Subject: Walking robot for gait research, 30 a year

Hello,

We supply walking laboratories and need an electric humanoid robot: two legs, two arms and a head. The arms are for balance, gestures and light loads, so it needs no gripping hands. We expect to sell 30 a year.

It should stand 1.4 m tall and weigh 50 kg, so that two people can lift it. Our control software commands torque on 22 driven axes; how you share them out is up to you. With its arms hanging it must pass between treadmill rails 600 mm apart. It walks at 3 km/h, climbs slopes of 10° and carries 0.5 kg at the end of each arm. It has to see the floor ahead and the room around it.

It will stumble. A landing of 2,300 N on one foot, or a sideways pull of 100 N on the end of an arm, must break nothing. It trains under a hoist with four straps, whose carabiners are of 8 mm wire. A helper also holds it from behind, and that grip must take 530 N upward.

It runs for two hours on a 48 V battery, and the supply may never pass 60 V. A stop on the robot and another by radio must cut every drive while the computers go on logging. Drives may not restart by themselves. It is used indoors, on dusty floors, never in rain.

The build cost should stay under €45,000. You are a small precision machine shop, and 30 robots won't pay for moulds, dies or casting patterns. Two fitters will assemble each robot by hand.

Regards,
Purchasing, gait laboratory supplies

**Design reasoning**

**490 newtons on a bent leg**

Fifty kilograms is 490 N, and most of this design is that force on some lever. With 397 mm from knee to hip pitch and 345 mm from knee to ankle, a knee bent 25° in walking stands 80 mm off the line of weight: 39 N m. A stumble caught on one leg bent 60° makes that 184 mm and 90 N m. Speed matters as much. At 3 km/h in 0.4 m steps a swing lasts about 0.4 s, and a knee that folds 60° and back in that time peaks at π × 60 / 0.4 = 471°/s.

I give each leg six axes, each arm four, and one each to waist and neck: 22. A nodding neck would cost the waist its axis. I keep the waist, so that the trunk can turn against the legs, and put one depth camera in the brow, one in the belly's slope for the floor, and a lidar in the head.

For hip pitch, hip roll and knee I want one drive, used six times. An 85 mm frameless motor gives 2.5 N m, 8.3 at its peak. A 50:1 strain wave gear would leave the knee 179°/s. Two planetary stages with 23, 25 and 73 teeth give 4.17² = 17.4:1, so 43.5 and 145 N m before gear losses, at 515°/s. The low ratio also lets a landing drive the motor backwards, and lets me read torque from motor current. Both stages share one ring gear, and we can cut the teeth ourselves, which suits the price. Hip yaw and waist need less speed: a 70 mm motor with a bought 33:1 reducer gives 39.6 and 128 N m at 345°/s.

**Hips as wide as their motors**

The two pitch units lie back to back in the pelvis. Each output face is 80.5 mm from the middle; the roll unit's radius adds 49, and the leg's centre comes to 133. Staggering the pitch units would narrow the hips, but set the two pitch axes at least 98 mm apart fore and aft. I accept the width and its price: on one leg, hip roll holds 490 × 0.133 = 65 N m. That is far below the peak but above the rating. With single support for 40% of a stride, the effective load is 65 × √0.4 = 41 N m.

A yoke takes the roll unit between two cheeks, so that it is held at both ends. In a landing, 2,300 N acts 60 mm outside the pitch unit's crossed roller bearing: 2,300 + 2 × 138,000 / 68 = 6.4 kN, against a static rating of 11.7. On the foot's outer edge the ankle's 90 N m makes that 9.0. The leg's cable, one 10 mm sleeve, passes the roll joint through a hollow trunnion, close to the joint's axis, so that rolling bends it but hardly pulls on it. It still hangs in open loops in front of the hip and on the inside of the thigh, where it can catch, so both loops need guards that the model lacks.

**Keeping the knee thin**

A 98 mm unit on the knee's axis would need a barrel of at least 49 mm radius. I put it 122 mm higher, and a 36 mm crank and a steel link turn the shin. The knee's radius is then 31 mm and it folds to 130°. The linkage comes within 25° of dead centre at both ends of travel, where 145 N m would pull 9.5 kN on the link and overload the unit's bearing. The driver therefore limits the link to 6.3 kN. That gives full torque from 15 to 115° and 95 N m at the ends. Even so the bearing sees 6.3 kN plus its tilting moment, 9.7 kN in all, so its margin is only 1.2. The knee's outer bearing takes about five sixths of the pull, against a rating of 28 kN. With the knee bent about 25°, the link clears the thigh's rear wall by less than 0.1 mm, within the parts' tolerance, so the wall must be cut back and the first pair checked there.

**Two motors that share an ankle**

Standing on the toe's edge, 127 mm ahead of the ankle, takes 62 N m. One small 20:1 unit peaks at 45. I set two in the shin, with 55 mm cranks and rods to posts 50 mm behind the ankle. Together they pitch the foot with 82 N m; against each other they roll it with 90, where the foot's edge asks 26. A motor that pitched the foot alone would have to be larger than either. Shin and foot meet in a steel cross. In a landing its 10 mm roll pin carries 1,150 N a side on a 10.5 mm lever: 123 MPa. On the forefoot the rods add 1,640 N: 211 MPa, against a yield of some 600.

**Arms inside 600 mm**

Bolted outside the frame, the shoulder pitch units would make the robot 660 mm wide. Sunk into the torso, they leave it 504. Arm and load held out ask about 10 N m, taking 3 kg for the arm at half its length; the unit is rated 12. Shoulder roll, arm yaw, elbow and neck use bought servos with their own drivers. The roll servo is rated 10 N m, so an arm held out sideways is at its limit. At the elbow, a servo on the axis would be a lump; a 40 mm ball-screw servo fits inside the upper tube and pushes a slider and link. The 0.5 kg asks only 1.2 N m there. The neck only turns the head about an upright axis, so 2 N m is enough. Carbon tubes would be lighter, but the price decides for sawn 6061.

**Thirty robots, no moulds**

Yokes, thighs, shins, pelvis and feet are milled from 7075, since castings need patterns. Their pockets and bores are open to a cutter, though the yokes take set-ups from six sides. The torso has a milled, ribbed floor, laser-cut sides 6 mm thick, and a shelf and a bridge of bent sheet. Its larger covers are ASA prints with 2.5 mm walls, filled and painted, and split so that chest and back open with a few screws. Suns, planets and most pins are case-hardened; the ring gear is tempered steel.

Motors, bearings, small reducers, servos, computers, sensors and battery are bought. The pack holds 48 × 12 = 576 Wh, or 288 W for two hours. Computers, lidar and fans take about 80 W of that. A contactor feeds the drives. Either stop drops it, and only the start switch brings it back; the computers hang on a separate output. A brake chopper is set to hold the bus to 57 V.

The fitters build each drive on the bench, mostly from the rear. They put the waist unit on the pelvis, bolt in the pitch units, hang yokes, hip blocks and legs, then fit belly and frame, electronics, shoulder drives, covers, arms and head. Nothing is pressed through an output bearing: most dowels go into the driven piece first and slide into the unit, and those of the hip roll slide in last. Driver plugs can be reached with the unit's cap on, and the battery comes out at the front once the chest panel is off, and the back panel too, for its rear screws, and the leads that cross its front are unplugged.

**Against the brief**

- Height: met, 1,400 mm. Width: met, 504 mm. Axes: met, 22.
- Mass: missed. I estimate 56.5 kg. That lifts the effective hip roll load to about 47 N m and the walking knee to 44, both over the 43.5 rating, so long walks need a heat test. Even at 50 kg the hip roll's 41 leaves only 6%, before gear losses, so its motor needs more torque or cooling. Deeper pockets in the milled legs, pelvis and housings must save 6.5 kg and what the other changes add. That is a large share of their metal, so their strength, worked out anew, must first show that they can spare it.
- Torque control, 3 km/h and 10° slopes: to be tested. The knee has 515°/s for 471, a slim 9% on an assumed swing, so its speed under load must be worked out; the ankle pitches ±40°. The seven bought servos must be specified with a torque mode.
- Payload: on paper the elbow has margin (it is rated 3.5 N m at its shortest lever), shoulder pitch 2 N m and shoulder roll none. The stronger arm drives below add to the load on both, so the roll servo must be rated above 10 N m, and the pitch unit's 12 held against the new arm's weight. To be tested.
- Landing: to be tested. Hip bearing and ankle pin have margin. On a knee bent 25° it asks 184 N m of a drive that peaks at 145, so the knee has to give way. What the rotor's inertia then adds to the link's 6.3 kN must be worked out: the unit's bearing may have to grow.
- Sideways pull: missed on paper with the elbow bent or the arm turned. A straight arm puts 51 N m on the roll servo, over its 30 peak but under its 70 momentary rating, so the arm gives way. With the elbow bent, arm yaw sees 23.5 N m, or 26 at the ball's tip, against a momentary 25: no margin. With the arm turned by 90°, the elbow sees as much against a peak of 16. Arm yaw needs a servo with a higher momentary rating, and the elbow a screw, link and pins that survive 26 N m at their shortest lever; the arm may grow thicker. Waist and hip yaw see 52 of 128. To be tested.
- Hoist: the carabiners fit, as the four eyes are 20.4 mm inside; catching a fall is to be tested.
- Rear grip: the 16 mm handle sees 265 × 49 / 402 = 32 MPa in bending at its welds, plus some twist. To be proof-loaded. At the estimated mass, 530 N no longer lifts the whole robot.
- Two hours: to be tested; about 200 W is left for the drives, whose draw in walking must first be estimated.
- Under 60 V: to be tested. The chopper acts at 57 V, but takes no more than 57² / 2.2 = 1.5 kW, which a hard collapse could pass for a moment. It needs a lower resistance, and a switch, lead and fuse to match, sized on that collapse's peak power, still to be worked out.
- Stops: to be tested. Either one cuts the drives' supply unless the contactor welds, which the computers would see. A second one in series, on the same stops, must then cut them, and a weld in either must block the start; the shelf has no free place for it yet. The stop on the robot is only a small rocker in a guard. It must become an unguarded red mushroom button on yellow that latches; room behind the panel has to be found. There are no brakes, so a stopped robot sinks into its straps.
- View of floor and room: to be tested ahead and behind. To the sides it's missed: the closed head cap blinds the lidar there and needs windows.
- Indoor dust: lip seals and sealed bearings serve it; to be tested. The fans' vents still need filters. It isn't waterproof.
- No moulds, dies or patterns: met. Assembly by two fitters: to be tested.
- Cost: not costed; quotes must show it under €45,000 before release. Our own planetary gears, one large drive used six times, aluminium arm tubes and printed covers serve it.

The model that follows shows none of these changes yet. The second contactor, stop button, chopper, arm drives, hip roll motor, head windows, vent filters, cable guards, knee clearance and the saving in weight all hold up its release.

design.py (build123d, millimetres) builds the pieces and their assembly, and ends with product, the parts list, where each made piece names the folder of its shop programs. Part 1 of 5:

FILE: design.py
"""Full-size biped, 1.4 m, 22 driven axes. It faces -x; its right side is +y."""

import math
from collections import defaultdict, namedtuple
from functools import cache

from build123d import *


# ---------------------------------------------------------------- skeleton
HEIGHT = 1400
ANKLE_Z, KNEE_Z, HIP_ROLL_Z, HIP_PITCH_Z, SHOULDER_Z, HEAD_Z = 53, 398, 750, 795, 1131, 1318
LEG_Y, ARM_Y = 133, 224
SHIN = KNEE_Z - ANKLE_Z
UPPER_ARM, FOREARM = 286, 235
SHOULDER_POSE, ELBOW_POSE = 7, 44

# ---------------------------------------------------------------- fasteners
PITCH = {2: 0.4, 2.5: 0.45, 3: 0.5, 4: 0.7, 5: 0.8, 6: 1.0, 8: 1.25}
CLEAR = {2: 2.4, 2.5: 2.9, 3: 3.4, 4: 4.5, 5: 5.5, 6: 6.6, 8: 9}
CAP_HEAD = {2: 3.8, 2.5: 4.5, 3: 5.5, 4: 7, 5: 8.5, 6: 10}  # ISO 4762
BUTTON_HEAD = {2.5: 4.7, 3: 5.7, 4: 7.6, 5: 9.5, 6: 10.5}  # ISO 7380
KEY = {2: 1.5, 2.5: 2, 3: 2.5, 4: 3, 5: 4, 6: 5}
SUNK = 2.24  # ISO 10642: head over thread diameter
PILOT = 2.2  # for 2.9 screws in plastic
PRESS, SEATED, BONDED, SLIP = 0.03, 0.01, 0.02, 0.05  # on the diameter; SEATED (tight) and BONDED (loose) are for bearing rings
NEEDLE_FIT, NEEDLE_SHAFT, NEEDLE_PLAY = 0.015, 0.005, 0.03  # a drawn cup's N6 bore in steel, and its h5 shaft; the play of loose needles
NIP = 0.15  # left open beside a clamped bearing ring: more than its width may be under size
LEAD = 0.4  # lead-in chamfer
BUSH_BORE, BUSH_L, WASHER_T = 12, 8, 1.2  # the knee link's plain bearings, and the washer that keeps it on
F7 = {6: 5.98, 10: 9.98, 12: 11.975, 20: 19.97}  # what runs in a wrapped bush to ISO 3547, whose seat is H7
# All screws in metal, and the rod ends, are set with thread-locker. "glue" on a round seat is retaining compound.

# ---------------------------------------------------------------- joint units: output face on z = 0, body below
Unit = namedtuple("Unit", "name d length front back stator_d stator_l stator_bore stator_z rotor_d rotor_bore rotor_l wall_z wall_t ratio cap_pcd cap_screw cap_count")
MODULE, SUN_TEETH, PLANET_TEETH, RING_TEETH, BACKLASH = 1, 23, 25, 73, 0.06
STAGE = 1 + RING_TEETH / SUN_TEETH
ORBIT = MODULE * (SUN_TEETH + PLANET_TEETH)
LARGE = Unit("Large", 98, 80, -10, -72.8, 85, 36.9, 60.4, -35.8, 59.4, 52, 26, -33.4, 2, STAGE**2, 91.5, 3, 12)
MEDIUM = Unit("Medium", 93, 87.5, -1.5, -66, 70, 30.6, 49.4, -35.6, 48.4, 42, 20, -32, 3, 33, 77.5, 4, 8)
SMALL = Unit("Small", 79, 84, -4, -76.8, 69, 20.2, 55, -53.5, 54.2, 49.6, 11, -50, 3, 20, 74, 2.5, 12)
END_TURNS = 4.5
OUT_BEARING = (60, 76, 8)  # crossed roller: bore, outside, width
OUT_BEARING_Z, NOSE_D, NOSE_Z, SEAL_D, SEAL_BORE, RING_D = -3.5, 82, -0.5, 72, 64, 82
RING_FLANGE_Z, RING_FLANGE_T, RING_HEADS_Z, WAIST_D = -25.5, 3, -20.5, 90  # the ring gear's flange lies between the two halves of the housing
NOSE_ROOT = 2  # a chamfer in the ring gear's seat, which joins the housing's nose to its body
CARRIER_FACE, CARRIER_PLATE_T, CARRIER_T, SHIM_T, END_PLAY, PILOT_DEPTH = -12.5, 2, 3, 0.3, 0.05, 3.5
Stage = namedtuple("Stage", "planet needles z width pin needle_d needle_l")  # z: the planets' front
SECOND = Stage("Planet", "Needle bearing 8", CARRIER_FACE - SHIM_T - END_PLAY, 8, 8, 2.5, 7.8)  # 2.4 kN on a planet at the peak; its needles are rated 8
POSTS_Z = SECOND.z - SECOND.width - END_PLAY - SHIM_T
CARRIER_Z = POSTS_Z - CARRIER_PLATE_T - SHIM_T
FIRST = Stage("First planet", "First planet needles", CARRIER_Z - CARRIER_T - SHIM_T - END_PLAY, 6, 9.6, 1.5, 5.8)  # 0.6 kN, rated 7
PIN_HEAD, HEAD_ROOM, SUN_WASHER = (15, 0.8), (64, 0.7), (14, 8.2)  # the first pins' heads, and the wall's recess for them: width, depth; outside, bore
PLANET_PIN, SUN_HEX, PLANET_ANGLES = SECOND.pin, 15, (30, 150, 270)
PLATE_PIN_HOLE, PIN_POSITION = PLANET_PIN + 0.02, 0.02  # the carrier plate slides on to its pins; the zone that holes for pins and dowels lie in
OUT_PILOT, OUT_DOWEL, OUT_PCD, MOUNT_PCD = 20, 5, 48, 90
SMALL_OUT_D, SMALL_OUT_PCD, SMALL_MOUNT_PCD, SMALL_DOWEL, HUB_DOWEL_L = 44, 30, 70, 4, 12
REDUCER_D, REDUCER_SCREWS, REDUCER_PILOT, REDUCER_WEB = {"Medium": 78, "Small": 60}, {"Medium": (12, 56), "Small": (6, 48)}, 30, 3  # screws: count, circle
ROTOR_BEARING = (12, 21, 5)  # 6801
ROD_BEARING = (4, 7, 2.5)  # MR74
ROD_SEAT_D, ROD_SEAT = ROD_BEARING[1] + BONDED, 6  # in the rotor's shaft
SHAFT_HEX, SHAFT_NOSE, SHAFT_BORE, CUP_WEB, ENCODER_ROD = 10, 10, 6, 7, 4
BOARD_D, BOARD_T, BOARD_PCD, BOARD_FLAT, BOARD_ROOM, CAP_SKIN = 60, 1.6, 52, 27, 5.5, 1.4
# The rotor carries a ring of 32 and 31 pole pairs, whose field has died away within 3 mm; its sensor takes differences, and so ignores the output's small magnet.
TRACK_RING, TRACK_GAP, TRACK_R = (30, 15, 2), 1.4, 11.24  # outside, bore, width; from the board; the iC-MU's place under both tracks
OUT_MAGNET_L, OUT_MAGNET_GAP, ENCODER_SLEEVE, ROD_TOP = 2, 2, (5.5, 6), -PILOT_DEPTH  # the sleeve's outside and length
SUPPLY_ANGLE, BUS_ANGLE, MOUTH_R, UPRIGHT_R = 150, 180, 29, 23  # XT30 and JST GH plugs, about the cap: from the side, or in the medium unit from behind
PITCH_FLANGE_D, PITCH_FLANGE_PCD, PITCH_FLANGE_T, PITCH_NECK_D = 116, 107, 6.5, 88
COLLAR_D, PLUG_D, PLUG_L, COLLAR_SCREWS, BAND_T, RIB_ROOT_D, RIB_TOP_Z = 94, 86, 13, 16, 8, 87, -20
PIVOT_BEARING = (25, 37, 7)  # 6805, full complement
PIVOT_JOURNAL, PIVOT_SEAT = PIVOT_BEARING[0] + SEATED, PIVOT_BEARING[1] - SEATED
KNEE_BEARING, KNEE_RING_W, KNEE_BALL_D, THRUST_T = (12, 22, 10), 7, 18, 0.9  # GE12 to ISO 12240-1, its outer ring and its ball; thrust washers

# ---------------------------------------------------------------- pelvis and hip
PELVIS_X, PELVIS_Y, PELVIS_TOP, PELVIS_BOTTOM, WAIST_Z = 72, 57, 849, 734, 862
PITCH_OUT_Y = 80.5
CHEEK_IN, CHEEK_OUT, RING_OUT_D, HIP_CAP_D, HIP_CAP_PCD, TRUNNION_D = 43.5, 55, 98, 92, 80, 30
PITCH_RISE = HIP_PITCH_Z - HIP_ROLL_Z
HIP_CABLE, HIP_CABLE_SEAT, HIP_GROMMET, ROLL_TURN = (0, 19), 7.5, (18, 14, 3), 60  # the leg's cable enters over the roll axis; its grommet's hole, bore and length
ROLL_BEARING, FRONT_BORE, FRONT_RECESS_X = (50, 65, 7), 70, 50  # 6810: the cable passes through it, and leaves under the recessed front cheek
LEG_CABLE_D, CABLE_GAP, ROLL_BOSS_D, TRUNNION_BORE, TRUNNION_PILOT, TRUNNION_WEB = 10, 10.5, 54, 46, 2, 5
CABLE_GUIDE_W, CABLE_GUIDE_H, CABLE_GUIDE_R = 14.6, 12, (17, 56)
YOKE_ROWS = [(-69, 49, -4, 94, 2), (-54, 51.5, -18, 91.5, 2.3), (-38, 53, -32, 84, 3.1), (-20, 53.5, -43, 73, 4.2), (0, 53, -47, 60, 5), (22, 52, -40, 42, 5)]  # y, half width, low, high, fullness
YAW_OUT_Z = 684

# ---------------------------------------------------------------- thigh and shin, from the knee; y points outward
THIGH_TOP, THIGH_IN, THIGH_OUT, PLATE_OUT, KNEE_BOSS_Y, KNEE_BOSS_D = 212, -46, 38, 47, -61, 104
KNEE_UNIT_Z, KNEE_OUT_Y, KNEE_R = 122, 12, 31
KNEE_CRANK, KNEE_CRANK_ANGLE, KNEE_PIN, LINK_Y = 36, 25, BUSH_BORE, (19, 27)
AXLE_PCD, AXLE_COLLAR, AXLE_PILOT, AXLE_FLANGE, AXLE_FLANGE_Y = 19, 28, 1.5, 36, (39, 43.5)
PRONG_Y = LINK_Y[1] + 1  # the outer knee bearing lies beside the link, and takes five sixths of its pull
KNEE_BALL_Y = PRONG_Y + KNEE_BEARING[2] / 2  # it aligns itself as the side plate bends
THIGH_SEAM_Z = 75
THIGH_CROWN = [(-48, 8), (-38, 2.6), (-20, 0.4), (0, 0), (20, 0.4), (38, 2.2), (48, 6)]  # y, how far the front draws back
PLATE_SCREWS = [(-37, 164), (36, 165), (-43, 86), (31, 77), (-39.5, 44)]
PLATE_DOWELS = [(-25, 173), (24, 173), (-40, 65)]  # carry the knee's outer bearing
SHIN_Y, SHIN_BOSS_Y, SHIN_BARREL_R, ANKLE_OUT_Y, FORK_Y, FORK_TOP, ANKLE_R = 36, 46.5, 43, 44, 24.5, 39, 21
ANKLE_UNITS = {1: -112, -1: -196}  # side on which the crank lies: height
ANKLE_CRANK, ANKLE_LEVER = 55, 50  # the longer crank stays well short of dead centre in every corner of the foot's range
CRANK_Y, ROD_END_W, ROD_END_L, ROD_D, ROD_THREAD = (47.5, 52.5), 14, 28, 8, 12
HATCH_Z, HATCH_W, HATCH_H, HATCH_X = -54, 26, 24, -6
SOLE_T, FOOT_T, FOOT_PAD, TOE_X, HEEL_X, FOOT_Y = 4, 9, 6, -127, 66, 46
CROSS_X, CROSS_Y, CROSS_T, LUG_T, ROLL_PIN, PITCH_PIN = 23, 23.5, 22, 9, 10, 12
PIN_GROOVE_Y, PIN_GROOVE_W, PIN_GROOVE_D = 17.5, 5.2, 10

# ---------------------------------------------------------------- torso
PAINT = 0.04  # on the covers, under the screws' heads
TORSO_X, TORSO_Y, TORSO_BOTTOM, TORSO_TOP, TORSO_CORNER = 97, 138, 853.5, 1208, 24
TORSO_SIDE = [(PELVIS_X, TORSO_BOTTOM), (TORSO_X, 922), (TORSO_X, 1168), (58, TORSO_TOP)]  # half depth, z
TORSO_FRONT = [(PELVIS_Y, TORSO_BOTTOM), (TORSO_Y, 940), (TORSO_Y, 1166), (70, TORSO_TOP)]  # half width, z
SKIN, SEAM, BELLY_Z, PANEL_Y, BACK_SEAM_Z = 2.5, 0.3, 948.5, 118, 1034
BOSS_D, BOSS_Y, BOSS_BLEND, VENT_Z, VENT_W, FAN_W, FAN_HOLES = 105, 168, 12, 998, 90, 80, 71.5
FLOOR_Z, FLOOR_T, SIDE_Y, SIDE_T, SIDE_X = WAIST_Z + MEDIUM.length, 6, 127, 6, 78  # frame
BEAM_X, BEAM_W, BEAM_H, BEAM_TOP, BRIDGE_TOP, BRIDGE_X, BRIDGE_Y, BRIDGE_T = 70, 16, 20, 1156, 1194, 60, 45, 3
SHELF_Z, SHELF_T, EYE_Y, FRONT_POST_TOP, REAR_POST_TOP = 1043, 3, 111, 1187, 1205
CORNER_SCREWS_Z = (1132, 1073, 1024, 958)

# ---------------------------------------------------------------- arm, from the shoulder's pitch axis; y points outward
SHOULDER_OUT_Y, SHOULDER_FLANGE_Y, SHOULDER_PCD = 139, 173, 91
ROLL_Y, ROLL_Z, SLOT_X, BARREL_R, BARREL_X, SERVO_D = 205, -12, 25, 31, 22, 44
ROLL_GAP, HOOD_R, ARMPIT_R, CHEEK_R, SOCKET_DROP, SOCKET_FILLET = 0.4, 53.4, 41, 48, 9, 10.5  # the shoulder parts on hairline seams that are round about the roll axis
ROLL_SERVO_D, ROLL_SERVO_L, ROLL_OUT_D, ROLL_OUT_H, ROLL_PCD, ROLL_AXLE, ROLL_AXLE_X = 56, 48, 36, 1.5, 24, 10, (-37.5, 38.5)
SHOULDER_ROWS = [((173, -49), (173, 49), 49), ((183, -48.5), (196, 46), 46), ((191, -50), (222, 29), 40.5), ((195, -54), (243, -3), 35), ((196, -59), (251, -36), 30), ((196.3, -64), (251.7, -64), 27.7)]  # armpit, crest, half width
SLEEVE_D, SLEEVE_TOP, SLEEVE_END, UPPER_TUBE_D, UPPER_WALL, FORE_WALL = 56, -63, -108, 48, 2.5, 3
ELBOW_SLEEVE, FORE_SLEEVE_D, FORE_SLEEVE, FORE_TUBE_D, BALL_D = (23, 75), 40, (-22, -76), 34, 51
ELBOW_CRANK, ELBOW_CRANK_ANGLE, ELBOW_LINK, ELBOW_LINK_T, ELBOW_PIN, ELBOW_AXLE = 12, 35, 40, 6, 6, 10
SLIDER_D, SLIDER_W, SLIDER_Z, GUIDE_BUSH, GUIDE_TOP, ELBOW_SERVO = 20, 14.6, (-7, 20), (23, 30), 75, (40, 70)  # about its pin; outside, length
LUG_Y, LUG_D, TONGUE_Y, ELBOW_PCD, ELBOW_COVER_T = (7.5, 15.5), 34, 6.5, 27, 1.5
LINK_PINS = {"Link pin 12x30": (KNEE_PIN, 30), "Elbow axle": (ELBOW_AXLE, 30), "Link pin 6x12": (ELBOW_PIN, 12), "Link pin 6x14": (ELBOW_PIN, 14)}

# ---------------------------------------------------------------- head, from its centre
HEAD_X, HEAD_Y, HEAD_H = 101, 62, HEIGHT - HEAD_Z
HEAD_SIDE = [(-112, 100), (-25, -34, 80), (-13, -100), (17, -100), (17, -12, 42), (130, 38), (130, 100)]  # the face's ring and the nape's meet over the neck
RING_WALL, NAPE_OPENING, NAPE_TRIM = 5, (44, 38, 2.1, -29), 4  # half width, half height, fullness, middle; how far its lip is cut back
NECK_D, NECK_Z, NECK_TOP, STEM_D, NECK_SHAFT = 46, 1211.5, 1236, 32, 26
NECK_SERVO_D, NECK_BORE = 52, 16  # lets the plugs of camera and lidar through, one after the other
CAMERA, BROW_X, BROW_Z, LIDAR_W, LIDAR_Z = (90, 25, 25), -70, 8, 65, 31

# ================================================================ modelling helpers
CUT, KEEP = Mode.SUBTRACT, Mode.INTERSECT
X, Y, Z = Vector(1, 0, 0), Vector(0, 1, 0), Vector(0, 0, 1)
WAYS = {"x": X, "y": Y, "z": Z}
SIDES = {1: "right", -1: "left"}


def polar(radius, angle):
    return radius * math.cos(math.radians(angle)), radius * math.sin(math.radians(angle))


def circle_of(count, pcd, start=0, centre=(0, 0)):
    return [(centre[0] + u, centre[1] + v) for u, v in (polar(pcd / 2, start + k * 360 / count) for k in range(count))]


def corners_of(w, h, u=0, v=0):
    return [(u + a * w / 2, v + b * h / 2) for a, b in ((1, 1), (-1, 1), (-1, -1), (1, -1))]


def level(axis, at):
    """The sketch plane across an axis. Its coordinates are (y, z), (x, z) or (x, y)."""
    return {"x": Plane.YZ.offset(at), "y": Plane.XZ.offset(-at), "z": Plane.XY.offset(at)}[axis]


def outline(corners, chamfer=False):
    """A face through (u, v) corners; a third number is the corner's radius, or its chamfer."""
    spots, ends = [Vector(*c[:2]) for c in corners], []
    for k, c in enumerate(corners):
        p, size = spots[k], c[2] if len(c) > 2 else 0
        a, b = (spots[k - 1] - p).normalized(), (spots[(k + 1) % len(spots)] - p).normalized()
        half = math.radians(a.get_angle(b)) / 2
        back = size if chamfer or not size else size / math.tan(half)
        crown = p + (a + b).normalized() * (size / math.sin(half) - size) if size and not chamfer else None
        ends.append((p + a * back, crown, p + b * back))
    edges = []
    for (start, crown, end), following in zip(ends, ends[1:] + ends[:1]):
        if (end - start).length > 1e-6:
            edges.append(Edge.make_three_point_arc(start, crown, end) if crown is not None else Edge.make_line(start, end))
        if (following[0] - end).length > 1e-6:
            edges.append(Edge.make_line(end, following[0]))
    return Face(Wire(edges))


def belt(wheels):
    """The face inside a belt laid anticlockwise round (u, v, radius); a negative radius makes a hollow, 0 a corner."""
    runs, edges = [], []
    for (u, v, r), (p, q, s) in zip(wheels, wheels[1:] + wheels[:1]):
        angle = math.atan2(q - v, p - u) - math.acos((r - s) / math.hypot(p - u, q - v))
        out = Vector(math.cos(angle), math.sin(angle))
        runs.append((Vector(u, v) + out * r, Vector(p, q) + out * s))
    for k, (start, end) in enumerate(runs):
        if wheels[k][2]:
            edges.append(Edge.make_tangent_arc(runs[k - 1][1], runs[k - 1][1] - runs[k - 1][0], start))
        edges.append(Edge.make_line(start, end))
    return Face(Wire(edges))


def disc(d, u=0, v=0):
    return Pos(u, v) * Face(Wire.make_circle(d / 2))


def pad(w, h, r=0, u=0, v=0):
    return outline([(*c, r) for c in corners_of(w, h, u, v)])


def hexagon(across):
    return circle_of(6, across / math.cos(math.pi / 6))


def span(u0, u1, v0, v1, r=0):
    return pad(abs(u1 - u0), abs(v1 - v0), r, (u0 + u1) / 2, (v0 + v1) / 2)


def oval(a, b, n=2, v=0):
    """A closed curve of half axes a and b; n is 2 for an ellipse and more for a fuller shape."""
    power = lambda t: math.copysign(abs(t) ** (2 / n), t)
    points = [Vector(a * power(s), v - b * power(c)) for c, s in (polar(1, 7.5 + 15 * k) for k in range(12))]
    right = [Vector(0, v - b), *points, Vector(0, v + b)]
    steps = [0, *(k + 0.5 for k in range(12)), 12]
    return Wire([Edge.make_spline([Vector(way * p.X, p.Y) for p in right[::way]], [X * way * a * (n - 1) ** 0.6 * 0.262, X * -way * a * (n - 1) ** 0.6 * 0.262], parameters=steps, scale=False) for way in (1, -1)])


def prism(faces, axis, start, end, mode=Mode.ADD):
    """Extrudes a sketch, or a list of them, along an axis from one level to another."""
    faces = faces if isinstance(faces, list) else [faces]
    extrude([level(axis, min(start, end)) * f for f in faces], amount=abs(end - start), dir=WAYS[axis], mode=mode)


def slab(faces, at, start, end, mode=Mode.ADD):
    """The same on a slanted place."""
    faces = faces if isinstance(faces, list) else [faces]
    add([at * Solid.extrude(Pos(0, 0, start) * f, Z * (end - start)) for f in faces], mode=mode)


def turned(profile, at=Location(), mode=Mode.ADD):
    """Revolves (diameter, z) corners about the z axis of a place; a third number is a chamfer."""
    add(at * Solid.revolve(Plane.XZ * outline([(c[0] / 2, *c[1:]) for c in profile], chamfer=True), 360, Axis.Z), mode=mode)


def tube(outside, bore, start, end, chamfer=0, at=Location(), mode=Mode.ADD):
    turned([(bore, start), (outside, start, chamfer), (outside, end, chamfer), (bore, end)], at, mode)


def seat(at, out, across=None):
    """A place on a face, its z pointing out of the work: holes and their screws share it."""
    return Location(Plane(at, x_dir=across, z_dir=out))


def seats(points, axis, at, way=1):
    return [seat(level(axis, at).from_local_coords(p), WAYS[axis] * way) for p in points]


def radial(count, d, z, start=0):
    return [seat((*polar(d / 2, a), z), (*polar(1, a), 0)) for a in (start + k * 360 / count for k in range(count))]


def shifted(places, by):
    return [p * Pos(0, 0, by) for p in places]


def sink(places, profile):
    tool = Solid.revolve(Plane.XZ * outline([(0, profile[0][1]), *((d / 2, z) for d, z in profile), (0, profile[-1][1])]), 360, Axis.Z)
    add([p * tool for p in places], mode=CUT)


def holes(places, d, depth, above=0):
    sink(places, [(d, above), (d, -depth)])


def tapped(places, size, depth, above=0):
    """Blind threads, with the tap drill's hole running on below them."""
    core = size - PITCH[size]
    sink(places, [(size, above), (size, -depth), (core, -depth), (core, -depth - 2 * PITCH[size])])


def countersunk(places, size, depth, above=0.5):
    sink(places, [(SUNK * size + 2 * above, above), (CLEAR[size], (CLEAR[size] - SUNK * size) / 2), (CLEAR[size], -depth)])


def counterbored(places, size, depth, above, d=None):
    """The places are where the heads bear."""
    sink(places, [(d or CAP_HEAD[size] + 1, above), (d or CAP_HEAD[size] + 1, 0), (CLEAR[size], 0), (CLEAR[size], -depth)])


def grille(w, h, pitch, round_field=False):
    """Staggered hole centres in a field."""
    rise = pitch * math.sqrt(3) / 2
    spots = [((i + j % 2 / 2) * pitch, j * rise) for i in range(-20, 21) for j in range(-20, 21)]
    return [(u, v) for u, v in spots if (math.hypot(u, v) <= w / 2 if round_field else abs(u) <= w / 2 and abs(v) <= h / 2)]


def other_hand(part):
    with BuildPart() as piece:
        add(part.mirror(Plane.XZ))
    return piece.part


def flank(teeth, radius, backlash):
    """Half the angle of an involute tooth at a radius, in degrees; 20 degrees of pressure."""
    base, inv = MODULE * teeth / 2 * math.cos(math.radians(20)), lambda a: math.tan(a) - a
    return math.degrees((math.pi / 2 - backlash / MODULE) / teeth + inv(math.radians(20)) - inv(math.acos(min(base / radius, 1))))


def gear(teeth, tip=1, root=1.25, backlash=BACKLASH):
    """An involute outline with a tooth on +x."""
    pitch_r = MODULE * teeth / 2
    radii, edges = (pitch_r - root * MODULE, pitch_r, pitch_r + tip * MODULE), []
    for k in range(teeth):
        up, down, following = ([polar(r, n * 360 / teeth + s * flank(teeth, r, backlash)) for r in radii] for n, s in ((k, -1), (k, 1), (k + 1, -1)))
        edges += [Edge.make_three_point_arc(*up), Edge.make_line(up[2], down[2]), Edge.make_three_point_arc(*down[::-1]), Edge.make_line(down[0], following[0])]
    return Face(Wire(edges))


# ================================================================ standard parts
def make_screw(kind, size, length):
    with BuildPart() as piece:
        shank = [(0, -length), (size, -length, 0.12 * size)]
        if kind == "ISO4762":
            top = size
            turned([*shank, (size, 0), (CAP_HEAD[size], 0), (CAP_HEAD[size], top, size / 10), (0, top)])
        elif kind == "ISO10642":
            top = 0
            turned([*shank, (size, -(SUNK - 1) * size / 2), (SUNK * size, 0), (0, 0)])
        elif kind == "TAPPING":
            top = 2.4
            turned([(0, -length), (size, 2 - length), (size, 0), (5.5, 0), (5.5, 1.2), (3.4, top), (0, top)])
        else:
            top, head = 0.55 * size, BUTTON_HEAD[size]
            turned([*shank, (size, 0), (head, 0), (head, 0.08 * size), (0.8 * head, 0.34 * size), (0.45 * head, top), (0, top)])
        prism(outline(circle_of(6, KEY.get(size, 2.5) * (1.15 if kind == "ISO4762" else 0.9))), "z", top - 0.4 * size, top, CUT)
    return piece.part


def make_ring(outside, bore, width, chamfer=0):
    """Bearing rings, bushes, washers, seals, magnets and pins."""
    with BuildPart() as piece:
        tube(outside, bore, 0, width, chamfer)
    return piece.part


def make_bush(bore, seat_d, width):
    return make_ring(seat_d + PRESS, bore + 0.02, width, 0.3)


def make_link_pin(d, length):
    """Case-hardened and ground. It slides through its bush, and a wicking compound then holds it in its reamed holes."""
    return make_ring(F7[d], 0, length, LEAD)


def make_set_screw(size, length, tip):
    with BuildPart() as piece:
        turned([(0, -length), (size, -length, (size - tip) / 2), (size, 0, 0.4), (0, 0)])
        prism(outline(hexagon(size / 2)), "z", -0.4 * size, 0, CUT)
    return piece.part


def make_pull_dowel(d, length, thread):
    with BuildPart() as piece:
        tube(d, 0, 0, length, d / 10)
        holes([Pos(0, 0, length)], thread, 2 * thread)
    return piece.part


def make_grommet(hole, bore, length):
    with BuildPart() as piece:
        turned([(bore, -length), (hole + 0.3, -length, 1), (hole + 0.3, 0), (hole + 2, 0), (hole + 2, 2, 0.8), (bore, 2)])
    return piece.part


def make_inner_ring(bore, outside, width):
    return make_ring(bore + 0.32 * (outside - bore), bore, width)


def make_outer_ring(bore, outside, width):
    return make_ring(outside, bore + 0.32 * (outside - bore) + 0.1, width, 0.3)


# ================================================================ joint units
cap_skin = lambda u: 3.2 if u is MEDIUM else CAP_SKIN
board_z = lambda u: -u.length + cap_skin(u) + BOARD_ROOM + BOARD_T  # the board's face toward the motor
shaft_end = lambda u: board_z(u) + 5
hub_end = lambda u: shaft_end(u) + CUP_WEB + 0.5
rotor_z = lambda u: u.stator_z - (u.stator_l - u.rotor_l) / 2
cap_points = lambda u: circle_of(u.cap_count, u.cap_pcd, 11.25 if u is MEDIUM else 15)
cap_seat_z = lambda u: -u.length if u is MEDIUM else u.back - 2.5
BOARD_POINTS = circle_of(3, BOARD_PCD, 90)
OUT_POINTS, OUT_DOWEL_POINTS = circle_of(6, OUT_PCD), circle_of(3, OUT_PCD, 90)  # the medium unit has the first dowel only
MOUNT_POINTS, PITCH_FLANGE_POINTS = circle_of(8, MOUNT_PCD, 22.5), circle_of(8, PITCH_FLANGE_PCD, 22.5)
SMALL_OUT_POINTS, SMALL_DOWEL_POINTS = circle_of(3, SMALL_OUT_PCD), circle_of(3, SMALL_OUT_PCD, 60)
SMALL_MOUNT_POINTS = circle_of(12, SMALL_MOUNT_PCD, 15)
reducer_seats = lambda u, z: seats(circle_of(*REDUCER_SCREWS[u.name]), "z", u.wall_z + z, -1)
RING_POINTS, RING_DOWEL_POINTS, RING_BACK = circle_of(8, MOUNT_PCD), circle_of(2, MOUNT_PCD, 11.25), RING_FLANGE_Z - RING_FLANGE_T
CARRIER_SEATS = seats([polar(25.5, a + 60 + way * 15) for a in PLANET_ANGLES for way in (1, -1)], "z", POSTS_Z - CARRIER_PLATE_T, -1)
magnet_z = lambda u: board_z(u) + OUT_MAGNET_GAP
SADDLE_SCREW_Z = LARGE.back + 5
SUN_CORNERS = SUN_HEX / math.cos(math.pi / 6)
PLANET_POINTS = [polar(ORBIT / 2, a) for a in PLANET_ANGLES]
PITCH_FLANGE_Z = PELVIS_Y - PITCH_OUT_Y
TRUNNION_Z, CABLE_WAY = -LARGE.length - CABLE_GAP, Rot(0, 0, (SUPPLY_ANGLE + BUS_ANGLE) / 2)  # the leg's cable crosses the roll cap toward its plugs
TRUNNION_SEATS = [CABLE_WAY * p for p in seats([polar(20, way * 48) for way in (1, -1)], "z", TRUNNION_Z, -1)]


def motor_room(u):
    """The bore of a housing from its rear: stator seat, then the wall's seat."""
    core = u.stator_z - END_TURNS
    return [(u.stator_d + SLIP, u.back, LEAD), (u.stator_d + SLIP, core), (u.stator_d - 2, core, 0.3), (u.stator_d - 2, u.wall_z)]


def waisted(u, d, start, end):
    """The outside of a housing, turned down between its two rings of threads."""
    return [(u.d, start), (d, start), (d, end), (u.d, end), (u.d, u.back, LEAD)]


def gear_room():
    """The bore of a large housing from its rear: ring gear, output bearing, seal. The bearing slides in, H6, and stands proud of its seat."""
    rear, step = RING_FLANGE_Z + NIP, OUT_BEARING_Z - OUT_BEARING[2] + 2 * NIP
    return [(RING_D, rear, LEAD), (RING_D, step, NOSE_ROOT), (OUT_BEARING[1], step, LEAD), (OUT_BEARING[1], OUT_BEARING_Z), (SEAL_D, OUT_BEARING_Z), (SEAL_D, NOSE_Z, LEAD)]


def ring_fixing():
    counterbored(seats(RING_POINTS, "z", RING_HEADS_Z), 3, RING_HEADS_Z - RING_FLANGE_Z, 12, 6)
    holes(seats(RING_DOWEL_POINTS, "z", RING_FLANGE_Z, -1), SMALL_DOWEL - PRESS, 5.5)


def make_large_housing():
    """The gearbox's half."""
    u = LARGE
    with BuildPart() as piece:
        turned([(NOSE_D - SLIP, NOSE_Z, LEAD), (NOSE_D - SLIP, u.front), (u.d, u.front, LEAD), (u.d, RING_FLANGE_Z + NIP, LEAD), *gear_room()])
        tapped(seats(MOUNT_POINTS, "z", u.front), 4, 9)
        ring_fixing()
    return piece.part


def make_motor_housing():
    """The large unit's rear half. Eight screws, tightened to 1.3 N m, draw it on to the ring gear's flange, and the ring gear on to the output bearing."""
    u = LARGE
    with BuildPart() as piece:
        turned([(u.d, RING_BACK, LEAD), *waisted(u, WAIST_D, -40, -63), *motor_room(u), (RING_D, u.wall_z), (RING_D, RING_BACK, LEAD)])
        tapped(seats(RING_POINTS, "z", RING_BACK), 3, 9)
        holes(radial(1, u.d, SADDLE_SCREW_Z, 270), 5, 8)  # ties the roll unit to its saddle
        tapped(seats(cap_points(u), "z", u.back, -1), u.cap_screw, 7)
    return piece.part


def make_pitch_housing():
    """The large housing with a flange for the pelvis, and a neck that runs inside the yoke."""
    u, top = LARGE, PITCH_FLANGE_Z + PITCH_FLANGE_T
    with BuildPart() as piece:
        turned([(NOSE_D, NOSE_Z, 1), (NOSE_D, -9), (PITCH_NECK_D, -9, LEAD), (PITCH_NECK_D, top), (PITCH_FLANGE_D, top, 1.5), (PITCH_FLANGE_D, PITCH_FLANGE_Z, LEAD),
                (u.d, PITCH_FLANGE_Z), (u.d, RING_FLANGE_Z + NIP, LEAD), *gear_room()])
        counterbored(seats(PITCH_FLANGE_POINTS, "z", top - 3), 4, 4, 4, 7.5)
        ring_fixing()
    return piece.part


def reducer_room(u):
    """Reducer and motor wall are screwed together through the web between them."""
    d, ledge = REDUCER_D[u.name] + SLIP, u.wall_z + REDUCER_WEB
    return [(REDUCER_PILOT + 1, u.wall_z), (REDUCER_PILOT + 1, ledge), (d, ledge), (d, u.front, LEAD)]


def make_medium_housing():
    u = MEDIUM
    with BuildPart() as piece:
        turned([(COLLAR_D, u.front, LEAD), (COLLAR_D, RIB_TOP_Z), (u.d, RIB_TOP_Z), (u.d, u.back), *motor_room(u), *reducer_room(u)])
        prism(flutes(), "z", u.back, RIB_TOP_Z, CUT)
        holes(reducer_seats(u, 0), CLEAR[4], REDUCER_WEB)
        tapped(seats(cap_points(u), "z", u.back, -1), u.cap_screw, 10)
    return piece.part


def flutes():
    return [disc(12, *p) for p in circle_of(20, RIB_ROOT_D + 12)]


def make_small_housing():
    u = SMALL
    with BuildPart() as piece:
        turned([(u.d, u.front, LEAD), *waisted(u, 65, -15, -45), *motor_room(u), *reducer_room(u)])
        tapped(seats(SMALL_MOUNT_POINTS, "z", u.front), 3, 8)
        holes(reducer_seats(u, 0), CLEAR[4], REDUCER_WEB)
        tapped(seats(cap_points(u), "z", u.back, -1), u.cap_screw, 6.5)
    return piece.part


def board_room(u, d, blind=False):
    """Hollows a cap for the driver, and leaves three bosses to carry it."""
    floor, lands = -u.length + cap_skin(u), board_z(u) - BOARD_T
    if u is LARGE:
        room = (disc(d) - [disc(6, *p) for p in BOARD_POINTS]).faces()[0]
    else:
        room = (disc(BOARD_D + 1) - [Rot(0, 0, 120 * k) * span(-3, 3, BOARD_PCD / 2 - 3, d, 2.99) for k in range(3)]).faces()[0]
        room = room.fillet_2d(3.1, [v for v in room.vertices() if abs(v.Y) > 1 and math.hypot(v.X, v.Y) > BOARD_D / 2])
    prism(disc(d), "z", lands, u.back + 1, CUT)
    prism(room, "z", floor, lands, CUT)
    if blind:
        tapped(seats(BOARD_POINTS, "z", lands), 2.5, 5.2)
    else:
        holes(seats(BOARD_POINTS, "z", lands), 2.5, BOARD_ROOM + cap_skin(u))


def make_cap(u, blind=False):
    """The scalloped lid of a large or small unit."""
    with BuildPart() as piece:
        turned([(0, u.back + 0.8), (u.stator_d - SLIP, u.back + 0.8, 0.3), (u.stator_d - SLIP, u.back), (u.d - 0.3, u.back), (u.d - 0.3, cap_seat_z(u)),
                (u.cap_pcd + 1, cap_seat_z(u)), (u.cap_pcd + 1, -u.length, 0.8), (0, -u.length)])
        prism([disc(CAP_HEAD[u.cap_screw] + 1.5, *p) for p in cap_points(u)], "z", -u.length, cap_seat_z(u), CUT)
        holes(seats(cap_points(u), "z", cap_seat_z(u), -1), CLEAR[u.cap_screw], 4)
        board_room(u, u.stator_d - 3.5, blind)
        for angle, width in ((SUPPLY_ANGLE, 15 if u is LARGE else 11), (BUS_ANGLE, 10)):  # the plugs go in with the cap on
            prism(Rot(0, 0, angle) * span(MOUTH_R, u.d, -width / 2, width / 2, 2.1), "z", -u.length, u.back + 1, CUT)
    return piece.part


def make_large_cap():
    return make_cap(LARGE)


def cable_window():
    """What the leg's cable sweeps inside the trunnion as the hip rolls; it leaves along +x."""
    window = (disc(TRUNNION_BORE) & outline([(-30, -30), (-8, -30), (6, -14.5, 10), (19, -7, 5.2), (19, 7, 5.2), (6, 14.5, 10), (-8, 30), (-30, 30)])).faces()[0]
    return window.fillet_2d(5.2, [v for v in window.vertices() if abs(v.Y) > 20])


def make_roll_cap():
    """A stiffened cap, whose hollow boss carries the trunnion and lets the leg's cable out at its side."""
    u, rim = LARGE, TRUNNION_Z - TRUNNION_PILOT
    with BuildPart() as piece:
        add(make_cap(u, blind=True))
        turned([(0, -u.length), (84, -u.length), (84, -u.length - 3, 0.8), (ROLL_BOSS_D, -u.length - 3), (ROLL_BOSS_D, rim, LEAD), (ROLL_BEARING[0], rim, 0.3), (ROLL_BEARING[0], TRUNNION_Z), (0, TRUNNION_Z)])
        slab([cable_window(), guide_outline(0.2)], CABLE_WAY, rim, -u.length, CUT)
        tapped(TRUNNION_SEATS, 4, 8.2)
    return piece.part


def make_roll_trunnion():
    """Goes in through the front cheek when the roll unit is in the yoke."""
    end = -CHEEK_IN - FRONT_RECESS_X - ROLL_BEARING[2]
    with BuildPart() as piece:
        tube(ROLL_BEARING[0] - BONDED, 0, end, TRUNNION_Z, LEAD)
        slab(cable_window(), CABLE_WAY, end, TRUNNION_Z, CUT)
        prism([belt([(p.position.X * k, p.position.Y * k, 3.75) for k in (1, 0.5)]) for p in TRUNNION_SEATS], "z", end, TRUNNION_Z - TRUNNION_WEB, CUT)
        holes(shifted(TRUNNION_SEATS, TRUNNION_WEB), CLEAR[4], TRUNNION_WEB)
    return piece.part


def guide_outline(grow):
    """The cable guide's foot; its horns catch behind the wall of the roll cap's boss."""
    (start, end), half = CABLE_GUIDE_R, CABLE_GUIDE_W / 2 + grow
    side = [(start - 30 * grow, half + 1.4), (start + 2, half + 1.4, 3), (start + 7, half, 3), (end, half)]
    return outline([(c[0], -c[1], *c[2:]) for c in side] + side[::-1])


def make_cable_guide():
    """A tunnel that turns with the roll cap and keeps the yoke off the leg's cable. A tie in its groove holds the cable fast."""
    (start, end), face, bore = CABLE_GUIDE_R, -LARGE.length, LEG_CABLE_D + 0.4
    with BuildPart() as piece:
        prism(guide_outline(0), "z", face - CABLE_GUIDE_H, face)
        prism(disc(ROLL_BEARING[0] + 0.4), "z", face - CABLE_GUIDE_H, TRUNNION_Z + 0.1, CUT)
        prism(belt([(0, face - bore / 2, bore / 2), (0, face + 1, bore / 2)]), "x", start, end, CUT)
        prism(outline([(start - 1, -7.7), (start + 11, -4.7), (start + 11, 4.7), (start - 1, 7.7)]), "z", TRUNNION_Z, face, CUT)
        prism((pad(20, 30, 0, 0, face) - pad(CABLE_GUIDE_W - 1.4, 2 * CABLE_GUIDE_H - 0.6, 3, 0, face)).faces(), "x", end - 6, end - 2, CUT)
    return piece.part


def make_small_cap():
    return make_cap(SMALL)


PLUG_SEATS = radial(COLLAR_SCREWS, PLUG_D, MEDIUM.back - BAND_T - 7)


def make_medium_cap():
    """The black band, and the plug that enters the thigh's collar."""
    u, band = MEDIUM, MEDIUM.back - BAND_T
    with BuildPart() as piece:
        turned([(0, u.back + 0.8), (u.stator_d - SLIP, u.back + 0.8, 0.3), (u.stator_d - SLIP, u.back), (u.d, u.back), (u.d, band), (PLUG_D - SLIP, band), (PLUG_D - SLIP, -u.length, LEAD), (0, -u.length)])
        prism(flutes(), "z", u.back - 3, u.back, CUT)
        board_room(u, u.stator_d - 3.5)
        prism(belt([(*polar(UPRIGHT_R, a), 7) for a in (SUPPLY_ANGLE, BUS_ANGLE)]), "z", -u.length, u.back, CUT)  # for the plugs
        holes(seats(cap_points(u), "z", -u.length, -1), CLEAR[u.cap_screw], u.length + u.back)
        tapped(PLUG_SEATS, 4, 9.5)
    return piece.part


HUB_SEATS = radial(COLLAR_SCREWS, PLUG_D, 7)


def make_yaw_hub():
    with BuildPart() as piece:
        turned([(0, 0), (PLUG_D - SLIP, 0, LEAD), (PLUG_D - SLIP, PLUG_L, LEAD), (64, PLUG_L, LEAD), (64, 6), (0, 6)])
        holes(seats(OUT_POINTS, "z", 6), CLEAR[5], 6)
        holes(seats(OUT_DOWEL_POINTS[:1], "z", 6), OUT_DOWEL - PRESS, 6)
        holes(seats([(0, 0)], "z", 6), OUT_DOWEL + PRESS, 6)
        tapped(HUB_SEATS, 4, 7.5)
    return piece.part


def make_motor_wall(u):
    """Parts gears from motor, and carries the rotor's two bearings in its hub."""
    back, end, shoulder = u.wall_z - u.wall_t, hub_end(u), hub_end(u) + 2 * ROTOR_BEARING[2]
    d, (room, dip) = u.stator_d - 2 - SLIP, HEAD_ROOM
    rim = [(d, u.wall_z, 0.3), (d, back)]
    web = [(18, u.wall_z - dip), (room, u.wall_z - dip), (room, u.wall_z), *rim, (58, back), (58, back - dip), (27, back - dip)] if u is LARGE else [(18, u.wall_z), *rim, (27, back)]
    with BuildPart() as piece:
        turned([*web, (27, end, LEAD), (ROTOR_BEARING[1] + BONDED, end, LEAD), (ROTOR_BEARING[1] + BONDED, shoulder), (18, shoulder)])
        if u is LARGE:
            tube(d, u.stator_d - 4.2, u.stator_z - END_TURNS + SLIP, back)  # a skirt round the windings: the stator shuts the wall in
        else:
            countersunk(reducer_seats(u, -u.wall_t), 4, u.wall_t)
    return piece.part


def make_rotor_shaft(u):
    """Hollow, with a seat for the bearing of the output encoder's rod. Its hexagons slide into cup and reducer; the large one has the first sun cut on it."""
    shoulder, step, end, journal = hub_end(u) + 2 * ROTOR_BEARING[2], shaft_end(u) + CUP_WEB, shaft_end(u), ROTOR_BEARING[0] + SEATED
    neck = FIRST.z - FIRST.width if u is LARGE else u.wall_z
    tip, corners = neck + (FIRST.width if u is LARGE else SHAFT_NOSE), ROTOR_BEARING[0] - 0.2
    nose = [(SHAFT_BORE, neck)] if u is LARGE else [(SHAFT_BORE, tip), (corners, tip, 0.7), (corners, neck)]
    with BuildPart() as piece:
        turned([*nose, (14.5, neck), (14.5, shoulder), (journal, shoulder), (journal, step), (corners, step), (corners, end, 0.7),
                (ROD_SEAT_D, end, 0.3), (ROD_SEAT_D, end + ROD_SEAT), (SHAFT_BORE, end + ROD_SEAT)])
        flats = (disc(20) - outline(hexagon(SHAFT_HEX - SLIP))).faces()[0]
        prism(flats, "z", end, step, CUT)
        if u is LARGE:
            prism(gear(SUN_TEETH), "z", neck, tip)
            holes([Pos(0, 0, tip)], SHAFT_BORE, FIRST.width)
            holes([Pos(0, 0, tip)], SUN_WASHER[0] + 0.5, THRUST_T - SHIM_T)
        else:
            prism(flats, "z", neck, tip, CUT)
    return piece.part


def make_rotor_cup(u):
    """Its back has a face and a pilot for the encoder's ring."""
    front, end, d = rotor_z(u), shaft_end(u), u.rotor_bore - SLIP
    land, pilot, bore = board_z(u) + TRACK_GAP + TRACK_RING[2], TRACK_RING[1] - SLIP, 12.2
    with BuildPart() as piece:
        turned([(d - 4, front), (d, front, LEAD), (d, end, LEAD), (TRACK_RING[0], end), (TRACK_RING[0], land), (pilot, land), (pilot, land - 1.8, 0.3), (bore, land - 1.8), (bore, end),
                (0, end), (0, end + CUP_WEB), (d - 4, end + CUP_WEB)])
        prism(outline(hexagon(SHAFT_HEX)), "z", end, end + CUP_WEB, CUT)
    return piece.part


def make_stator(u):
    top, end, coils = u.stator_z, u.stator_z - u.stator_l, u.stator_d - 5
    with BuildPart() as piece:
        tube(u.stator_d, u.stator_bore, end + END_TURNS, top - END_TURNS)
        prism([Rot(0, 0, 15 * k) * span(u.stator_bore / 2 + 0.8, coils / 2, -u.stator_bore / 19, u.stator_bore / 19) for k in range(24)], "z", end, top)
    return piece.part


def make_output_carrier():
    """Slides into the output bearing, as far as three posts that stand between the planets and hold the carrier plate."""
    inner, rim, journal = OUT_BEARING_Z - OUT_BEARING[2], OUT_BEARING[0] + 4, OUT_BEARING[0] - PRESS  # the play is gone at 43 K warmer
    with BuildPart() as piece:
        turned([(0, -PILOT_DEPTH), (OUT_PILOT, -PILOT_DEPTH), (OUT_PILOT, -NIP, LEAD), (journal, -NIP, LEAD), (journal, inner), (rim, inner), (rim, POSTS_Z),
                (rim - 22, POSTS_Z), (rim - 22, CARRIER_FACE), (0, CARRIER_FACE)])
        prism([disc(MODULE * (PLANET_TEETH + 3), *p) for p in PLANET_POINTS], "z", POSTS_Z, CARRIER_FACE, CUT)
        holes(seats(PLANET_POINTS, "z", 0), PLANET_PIN - PRESS, -CARRIER_FACE)
        tapped(seats(OUT_POINTS, "z", 0), 5, 9.2)  # blind, to keep the grease in
        holes(seats(OUT_DOWEL_POINTS, "z", 0), OUT_DOWEL + PRESS, 7)  # sliding, so that nothing is pressed through the bearing
        tapped(shifted(CARRIER_SEATS, -CARRIER_PLATE_T), 3, 7)
        holes([Location()], ENCODER_ROD + PRESS, -CARRIER_FACE)
        holes([seat((0, 0, CARRIER_FACE), -Z)], SUN_WASHER[0] + 0.5, THRUST_T - SHIM_T)
    return piece.part


def make_carrier_plate():
    """Holds the far ends of the output carrier's pins, and shuts their planets in."""
    with BuildPart() as piece:
        tube(61, 35, POSTS_Z - CARRIER_PLATE_T, POSTS_Z)
        holes(seats(PLANET_POINTS, "z", POSTS_Z), PLATE_PIN_HOLE, CARRIER_PLATE_T)
        countersunk(CARRIER_SEATS, 3, CARRIER_PLATE_T)
    return piece.part


def make_seal_sleeve():
    """The seal's lip runs on it. It stands proud of the carrier, so that the driven piece's screws clamp the output bearing's inner ring through it."""
    bore = OUT_BEARING[0] + BONDED
    with BuildPart() as piece:
        turned([(bore, 0), (SEAL_BORE, 0, LEAD), (SEAL_BORE, -OUT_BEARING_Z), (bore, -OUT_BEARING_Z)])
    return piece.part


def make_first_carrier():
    with BuildPart() as piece:
        prism(belt([(*p, 9) for p in PLANET_POINTS]), "z", CARRIER_Z - CARRIER_T, CARRIER_Z)
        holes(seats(PLANET_POINTS, "z", CARRIER_Z), PLANET_PIN - PRESS, CARRIER_T)
        prism(outline(circle_of(6, SUN_CORNERS)), "z", CARRIER_Z - CARRIER_T, CARRIER_Z, CUT)
    return piece.part


def make_second_sun():
    with BuildPart() as piece:
        prism(gear(SUN_TEETH), "z", CARRIER_Z, SECOND.z)
        prism(outline(circle_of(6, SUN_CORNERS + PRESS)), "z", CARRIER_Z - CARRIER_T, CARRIER_Z)
        holes([Pos(0, 0, SECOND.z)], ENCODER_ROD + 0.1, SECOND.z - CARRIER_Z + CARRIER_T)
    return piece.part

planet_bore = lambda stage: stage.pin + 2 * stage.needle_d + NEEDLE_PLAY


def make_planet(stage):
    """Its ground bore is the needles' race; the teeth are chamfered at both ends."""
    with BuildPart() as piece:
        prism(gear(PLANET_TEETH), "z", 0, stage.width)
        tube(MODULE * (PLANET_TEETH + 2) + 2 * LEAD, planet_bore(stage), 0, stage.width, 2 * LEAD, mode=KEEP)
    return piece.part


def make_needles(stage):
    return make_ring(stage.pin + 2 * stage.needle_d, stage.pin, stage.needle_l, 0.2)


FIRST_PIN_L = SHIM_T + FIRST.width + 2 * END_PLAY


def make_first_planet_pin():
    """Pressed into the first carrier as far as its shoulder, z = 0. Its hardened head keeps planet and needles on."""
    (head, thick), foot = PIN_HEAD, 0.1 - CARRIER_T
    with BuildPart() as piece:
        turned([(0, foot), (PLANET_PIN, foot, 0.3), (PLANET_PIN, 0), (FIRST.pin, 0), (FIRST.pin, FIRST_PIN_L), (head, FIRST_PIN_L), (head, FIRST_PIN_L + thick), (0, FIRST_PIN_L + thick)])
    return piece.part


def ring_teeth():
    return gear(RING_TEETH, tip=1.25, root=0.85, backlash=-BACKLASH)


def make_ring_gear():
    """Slides in cold, on two dowels that take its torque, and clamps the output bearing's outer ring. Its flange is laid in sealant."""
    d, rear, front = RING_D - SLIP, LARGE.wall_z + NIP, OUT_BEARING_Z - OUT_BEARING[2]
    with BuildPart() as piece:
        turned([(0, rear), (d, rear, LEAD), (d, front, NOSE_ROOT + LEAD), (0, front)])
        tube(LARGE.d - 0.3, 0, RING_BACK, RING_FLANGE_Z)
        prism(ring_teeth(), "z", LARGE.wall_z, 0, CUT)
        holes(seats(RING_POINTS, "z", RING_FLANGE_Z), CLEAR[3], RING_FLANGE_T)
        holes(seats(RING_DOWEL_POINTS, "z", RING_FLANGE_Z), SMALL_DOWEL + PRESS, RING_FLANGE_T)
    return piece.part


def make_encoder_rod(u, d=ENCODER_ROD - BONDED):
    return make_ring(d, 0, rod_length(u), 0.3)


def make_encoder_sleeve():
    """Centres the output's magnet on the rod."""
    return make_ring(ENCODER_SLEEVE[0], ENCODER_ROD + 0.1, ENCODER_SLEEVE[1])


rod_length = lambda u: ROD_TOP - magnet_z(u) - OUT_MAGNET_L
out_d = lambda u: SMALL_OUT_D if u is SMALL else OUT_BEARING[0]
out_points = lambda u: SMALL_OUT_POINTS if u is SMALL else OUT_POINTS


def make_reducer_case(u):
    d, ledge = REDUCER_D[u.name], u.wall_z + REDUCER_WEB
    with BuildPart() as piece:
        turned([(out_d(u) + 0.1, u.front), (d, u.front, LEAD), (d, ledge, LEAD), (REDUCER_PILOT, ledge), (REDUCER_PILOT, u.wall_z + 0.5), (16.1, u.wall_z + 0.5), (16.1, -14.1), (out_d(u) + 0.1, -14.1)])
        holes(reducer_seats(u, REDUCER_WEB), 4, 10)
    return piece.part


def make_reducer_output(u):
    """Its dowel holes are sliding fits, so that nothing is pressed through its bearing."""
    with BuildPart() as piece:
        tube(out_d(u), 0, -14, 0, LEAD)
        holes([Pos(0, 0, -14) * Rot(180, 0, 0)], ENCODER_ROD + PRESS, ROD_TOP + 14)
        holes(seats(out_points(u), "z", 0), 5, 12)
        holes(seats(SMALL_DOWEL_POINTS if u is SMALL else OUT_DOWEL_POINTS[:1], "z", 0), (SMALL_DOWEL if u is SMALL else OUT_DOWEL) + SLIP, 7)
    return piece.part


def make_reducer_input(u):
    with BuildPart() as piece:
        tube(16, SHAFT_BORE, u.wall_z, -14.2)
        prism(outline(hexagon(SHAFT_HEX)), "z", u.wall_z, u.wall_z + SHAFT_NOSE + 0.5, CUT)
    return piece.part


PHASE_PADS = [(12 * k + 3.4, -15) for k in (-1, 0, 1)]


def make_driver_board():
    """The motor's leads come round its flat and lie on the side that is away from the rotor."""
    with BuildPart() as piece:
        prism(disc(BOARD_D), "z", 0, BOARD_T)
        prism(span(-BOARD_D, BOARD_D, -BOARD_D, -BOARD_FLAT), "z", 0, BOARD_T, CUT)
        holes(seats(BOARD_POINTS, "z", BOARD_T), 2.7, BOARD_T)
    return piece.part


# ================================================================ pelvis and hip
WAIST_SEATS = radial(8, COLLAR_D - 0.6, WAIST_Z - 7, 22.5)
PELVIS_CABLE, GROMMET_D, GROMMET_BORE = (-59, 838), 14, 10.2  # an XT30 plug passes the hole, and the split grommet follows
WELL_X, WELL_W, WELL_Y, WELL_FLOOR = 58, 18, 19, 826  # the belly covers the wells at any turn of the waist


def make_pelvis():
    """Origin on the floor under the waist. Both pitch units lie back to back in its bore."""
    floor = WAIST_Z - PLUG_L
    with BuildPart() as piece:
        prism(outline([(-PELVIS_X, PELVIS_TOP - 2), (-PELVIS_X, PELVIS_BOTTOM, 58), (PELVIS_X, PELVIS_BOTTOM, 58), (PELVIS_X, PELVIS_TOP - 2)]), "y", -PELVIS_Y, PELVIS_Y)
        fillet([e for e in piece.edges() if abs(e.center().Y) > PELVIS_Y - 1 and e.center().Z < PELVIS_TOP - 3], 2.5)
        prism(pad(2 * PELVIS_X, 2 * PELVIS_Y, 2.5), "z", PELVIS_TOP - 2, PELVIS_TOP)
        tube(COLLAR_D, 0, PELVIS_TOP, WAIST_Z - 0.5)
        prism(disc(PLUG_D), "z", floor, WAIST_Z, CUT)
        prism(disc(LARGE.d + SLIP, 0, HIP_PITCH_Z), "y", -PELVIS_Y, PELVIS_Y, CUT)
        prism([pad(WELL_W, 2 * WELL_Y, 8.9, way * WELL_X) for way in (1, -1)], "z", WELL_FLOOR, PELVIS_TOP, CUT)
        fillet([e for e in piece.edges().filter_by_position(Axis.Z, PELVIS_TOP, PELVIS_TOP) if e.length < 2 * WELL_Y and abs(e.center().Y) < WELL_Y + 1], 1.5)
        for side in SIDES:
            tapped(seats([(u, HIP_PITCH_Z + v) for u, v in PITCH_FLANGE_POINTS], "y", side * PELVIS_Y, side), 4, 10)
            holes(seats([PELVIS_CABLE], "y", side * PELVIS_Y, side), GROMMET_D, PELVIS_Y - WELL_Y + 8)
        holes([seat((WELL_X, 0, PELVIS_TOP), (0.3, 0, 0.95))], 16, 60, 4)  # to the pitch units' plugs
        countersunk(WAIST_SEATS, 4, 5)
    return piece.part


YOKE_FLOORS = [(-68.5, -12), (-49.8, 17), (-47.6, 29.5), (-41.5, 56)]  # steps round the roll unit: y, top z
YOKE_SEATS = [seat((u, -47.6 if v < -1 else -41.5, PITCH_RISE + v), Y) for u, v in OUT_POINTS if v < 1]  # four screws and three dowels
HIP_CAP_POINTS, HIP_CAP_T, HIP_CAP_HEADS = circle_of(12, HIP_CAP_PCD, 15), 8.5, 3
ROLL_DOWEL_POINTS = circle_of(3, OUT_PCD, 90 + ROLL_TURN)


def make_hip_yoke():
    """The right one. Origin on the roll axis; the pitch axis lies inboard and above."""
    root, face = YOKE_ROWS[0][0], PITCH_OUT_Y - LEG_Y
    with BuildPart() as piece:
        add(Solid.make_loft([level("y", y) * oval(half, (high - low) / 2, n, (high + low) / 2) for y, half, low, high, n in YOKE_ROWS]))
        prism(span(-2 * CHEEK_OUT, 2 * CHEEK_OUT, -60, 100), "y", 12, 30, CUT)
        for way in (1, -1):
            prism(disc(RING_OUT_D), "x", way * (CHEEK_IN - 1), way * CHEEK_OUT)
            prism(outline([(-48, 66, 3.2), (-48, 17, 3.2), (-23, 47, 3.2)]), "x", way * 47, way * CHEEK_OUT, CUT)
            prism(disc(7, -52, -4), "x", way * 38, way * CHEEK_OUT, CUT)  # rounds the notch's root
        for y, top in YOKE_FLOORS:
            prism(span(-CHEEK_IN, CHEEK_IN, -80, top, 10.5), "y", y - (y < -60), 60, CUT)
        prism(span(-CHEEK_IN, CHEEK_IN, -80, 100), "y", -7, 60, CUT)
        prism(disc(PITCH_NECK_D + 1, 0, PITCH_RISE), "y", root - 1, face - 8.5, CUT)
        prism(disc(NOSE_D + 1, 0, PITCH_RISE), "y", root - 1, face, CUT)
        holes(YOKE_SEATS, CLEAR[5], 12)
        holes([seat((u, face, PITCH_RISE + v), -Y) for u, v in OUT_DOWEL_POINTS], OUT_DOWEL - PRESS, 6.5)
        holes(seats([(0, 0)], "x", CHEEK_OUT), TRUNNION_D, 12)
        counterbored(seats(OUT_POINTS, "x", CHEEK_OUT - 5.5), 5, 6.5, 6)
        holes(seats(ROLL_DOWEL_POINTS, "x", CHEEK_OUT), OUT_DOWEL + PRESS, 12)
        holes(seats([(0, 0)], "x", -CHEEK_OUT, -1), FRONT_BORE, CHEEK_OUT - CHEEK_IN)
        prism(span(-FRONT_RECESS_X, -30, -80, ROLL_BOSS_D / 2 + 5, 5.2), "z", -60, 1, CUT)  # lets the roll cap's boss in, and the cable guide swing
        for way in (1, -1):
            holes(seats(HIP_CAP_POINTS, "x", way * CHEEK_OUT, way), 3, CHEEK_OUT - CHEEK_IN)
    return piece.part


def make_hip_yoke_left():
    return other_hand(make_hip_yoke())


def make_hip_cap(front):
    """On z = 0 it bears on the yoke. In front it holds the roll unit's second bearing; behind it centres the output."""
    if front:
        end, spigot, bore = FRONT_RECESS_X - CHEEK_OUT, FRONT_BORE - PRESS, ROLL_BEARING[1] + BONDED
        shoulder = end + ROLL_BEARING[2]
        under = [(0, shoulder + 1), (bore - 5, shoulder + 1), (bore - 5, shoulder), (bore, shoulder), (bore, end, LEAD), (spigot, end, LEAD), (spigot, 0)]
    else:
        step, spigot, nose = CHEEK_IN - CHEEK_OUT + 0.2, TRUNNION_D - SLIP, OUT_PILOT - SLIP
        under = [(0, step - 3.2), (nose, step - 3.2, LEAD), (nose, step), (spigot, step, LEAD), (spigot, 0)]
    with BuildPart() as piece:
        turned([*under, (HIP_CAP_D, 0), (HIP_CAP_D, 2), (74, 6), (72, 7), (44, HIP_CAP_T), (0, HIP_CAP_T)])
        counterbored(seats(HIP_CAP_POINTS, "z", HIP_CAP_HEADS), 3, HIP_CAP_HEADS, 8)
        if front:
            hole = HIP_GROMMET[0]
            sink([Pos(*HIP_CABLE, HIP_CABLE_SEAT)], [(hole + 3, 3), (hole + 3, 0), (hole, 0), (hole, -HIP_CABLE_SEAT)])
            holes(seats([(-9, -22), (9, -22)], "z", HIP_CAP_T), 6.5, 3.5)  # service ports
    return piece.part


def make_front_hip_cap():
    return make_hip_cap(True)


def make_rear_hip_cap():
    return make_hip_cap(False)


BLOCK_Z, BLOCK_X = YAW_OUT_Z - HIP_ROLL_Z, CHEEK_IN + LARGE.front
BLOCK_SEATS = radial(COLLAR_SCREWS, COLLAR_D - 0.6, BLOCK_Z + 7)
SADDLE_SEAT = seat((CHEEK_IN + SADDLE_SCREW_Z, 0, BLOCK_Z + PLUG_L), -Z)
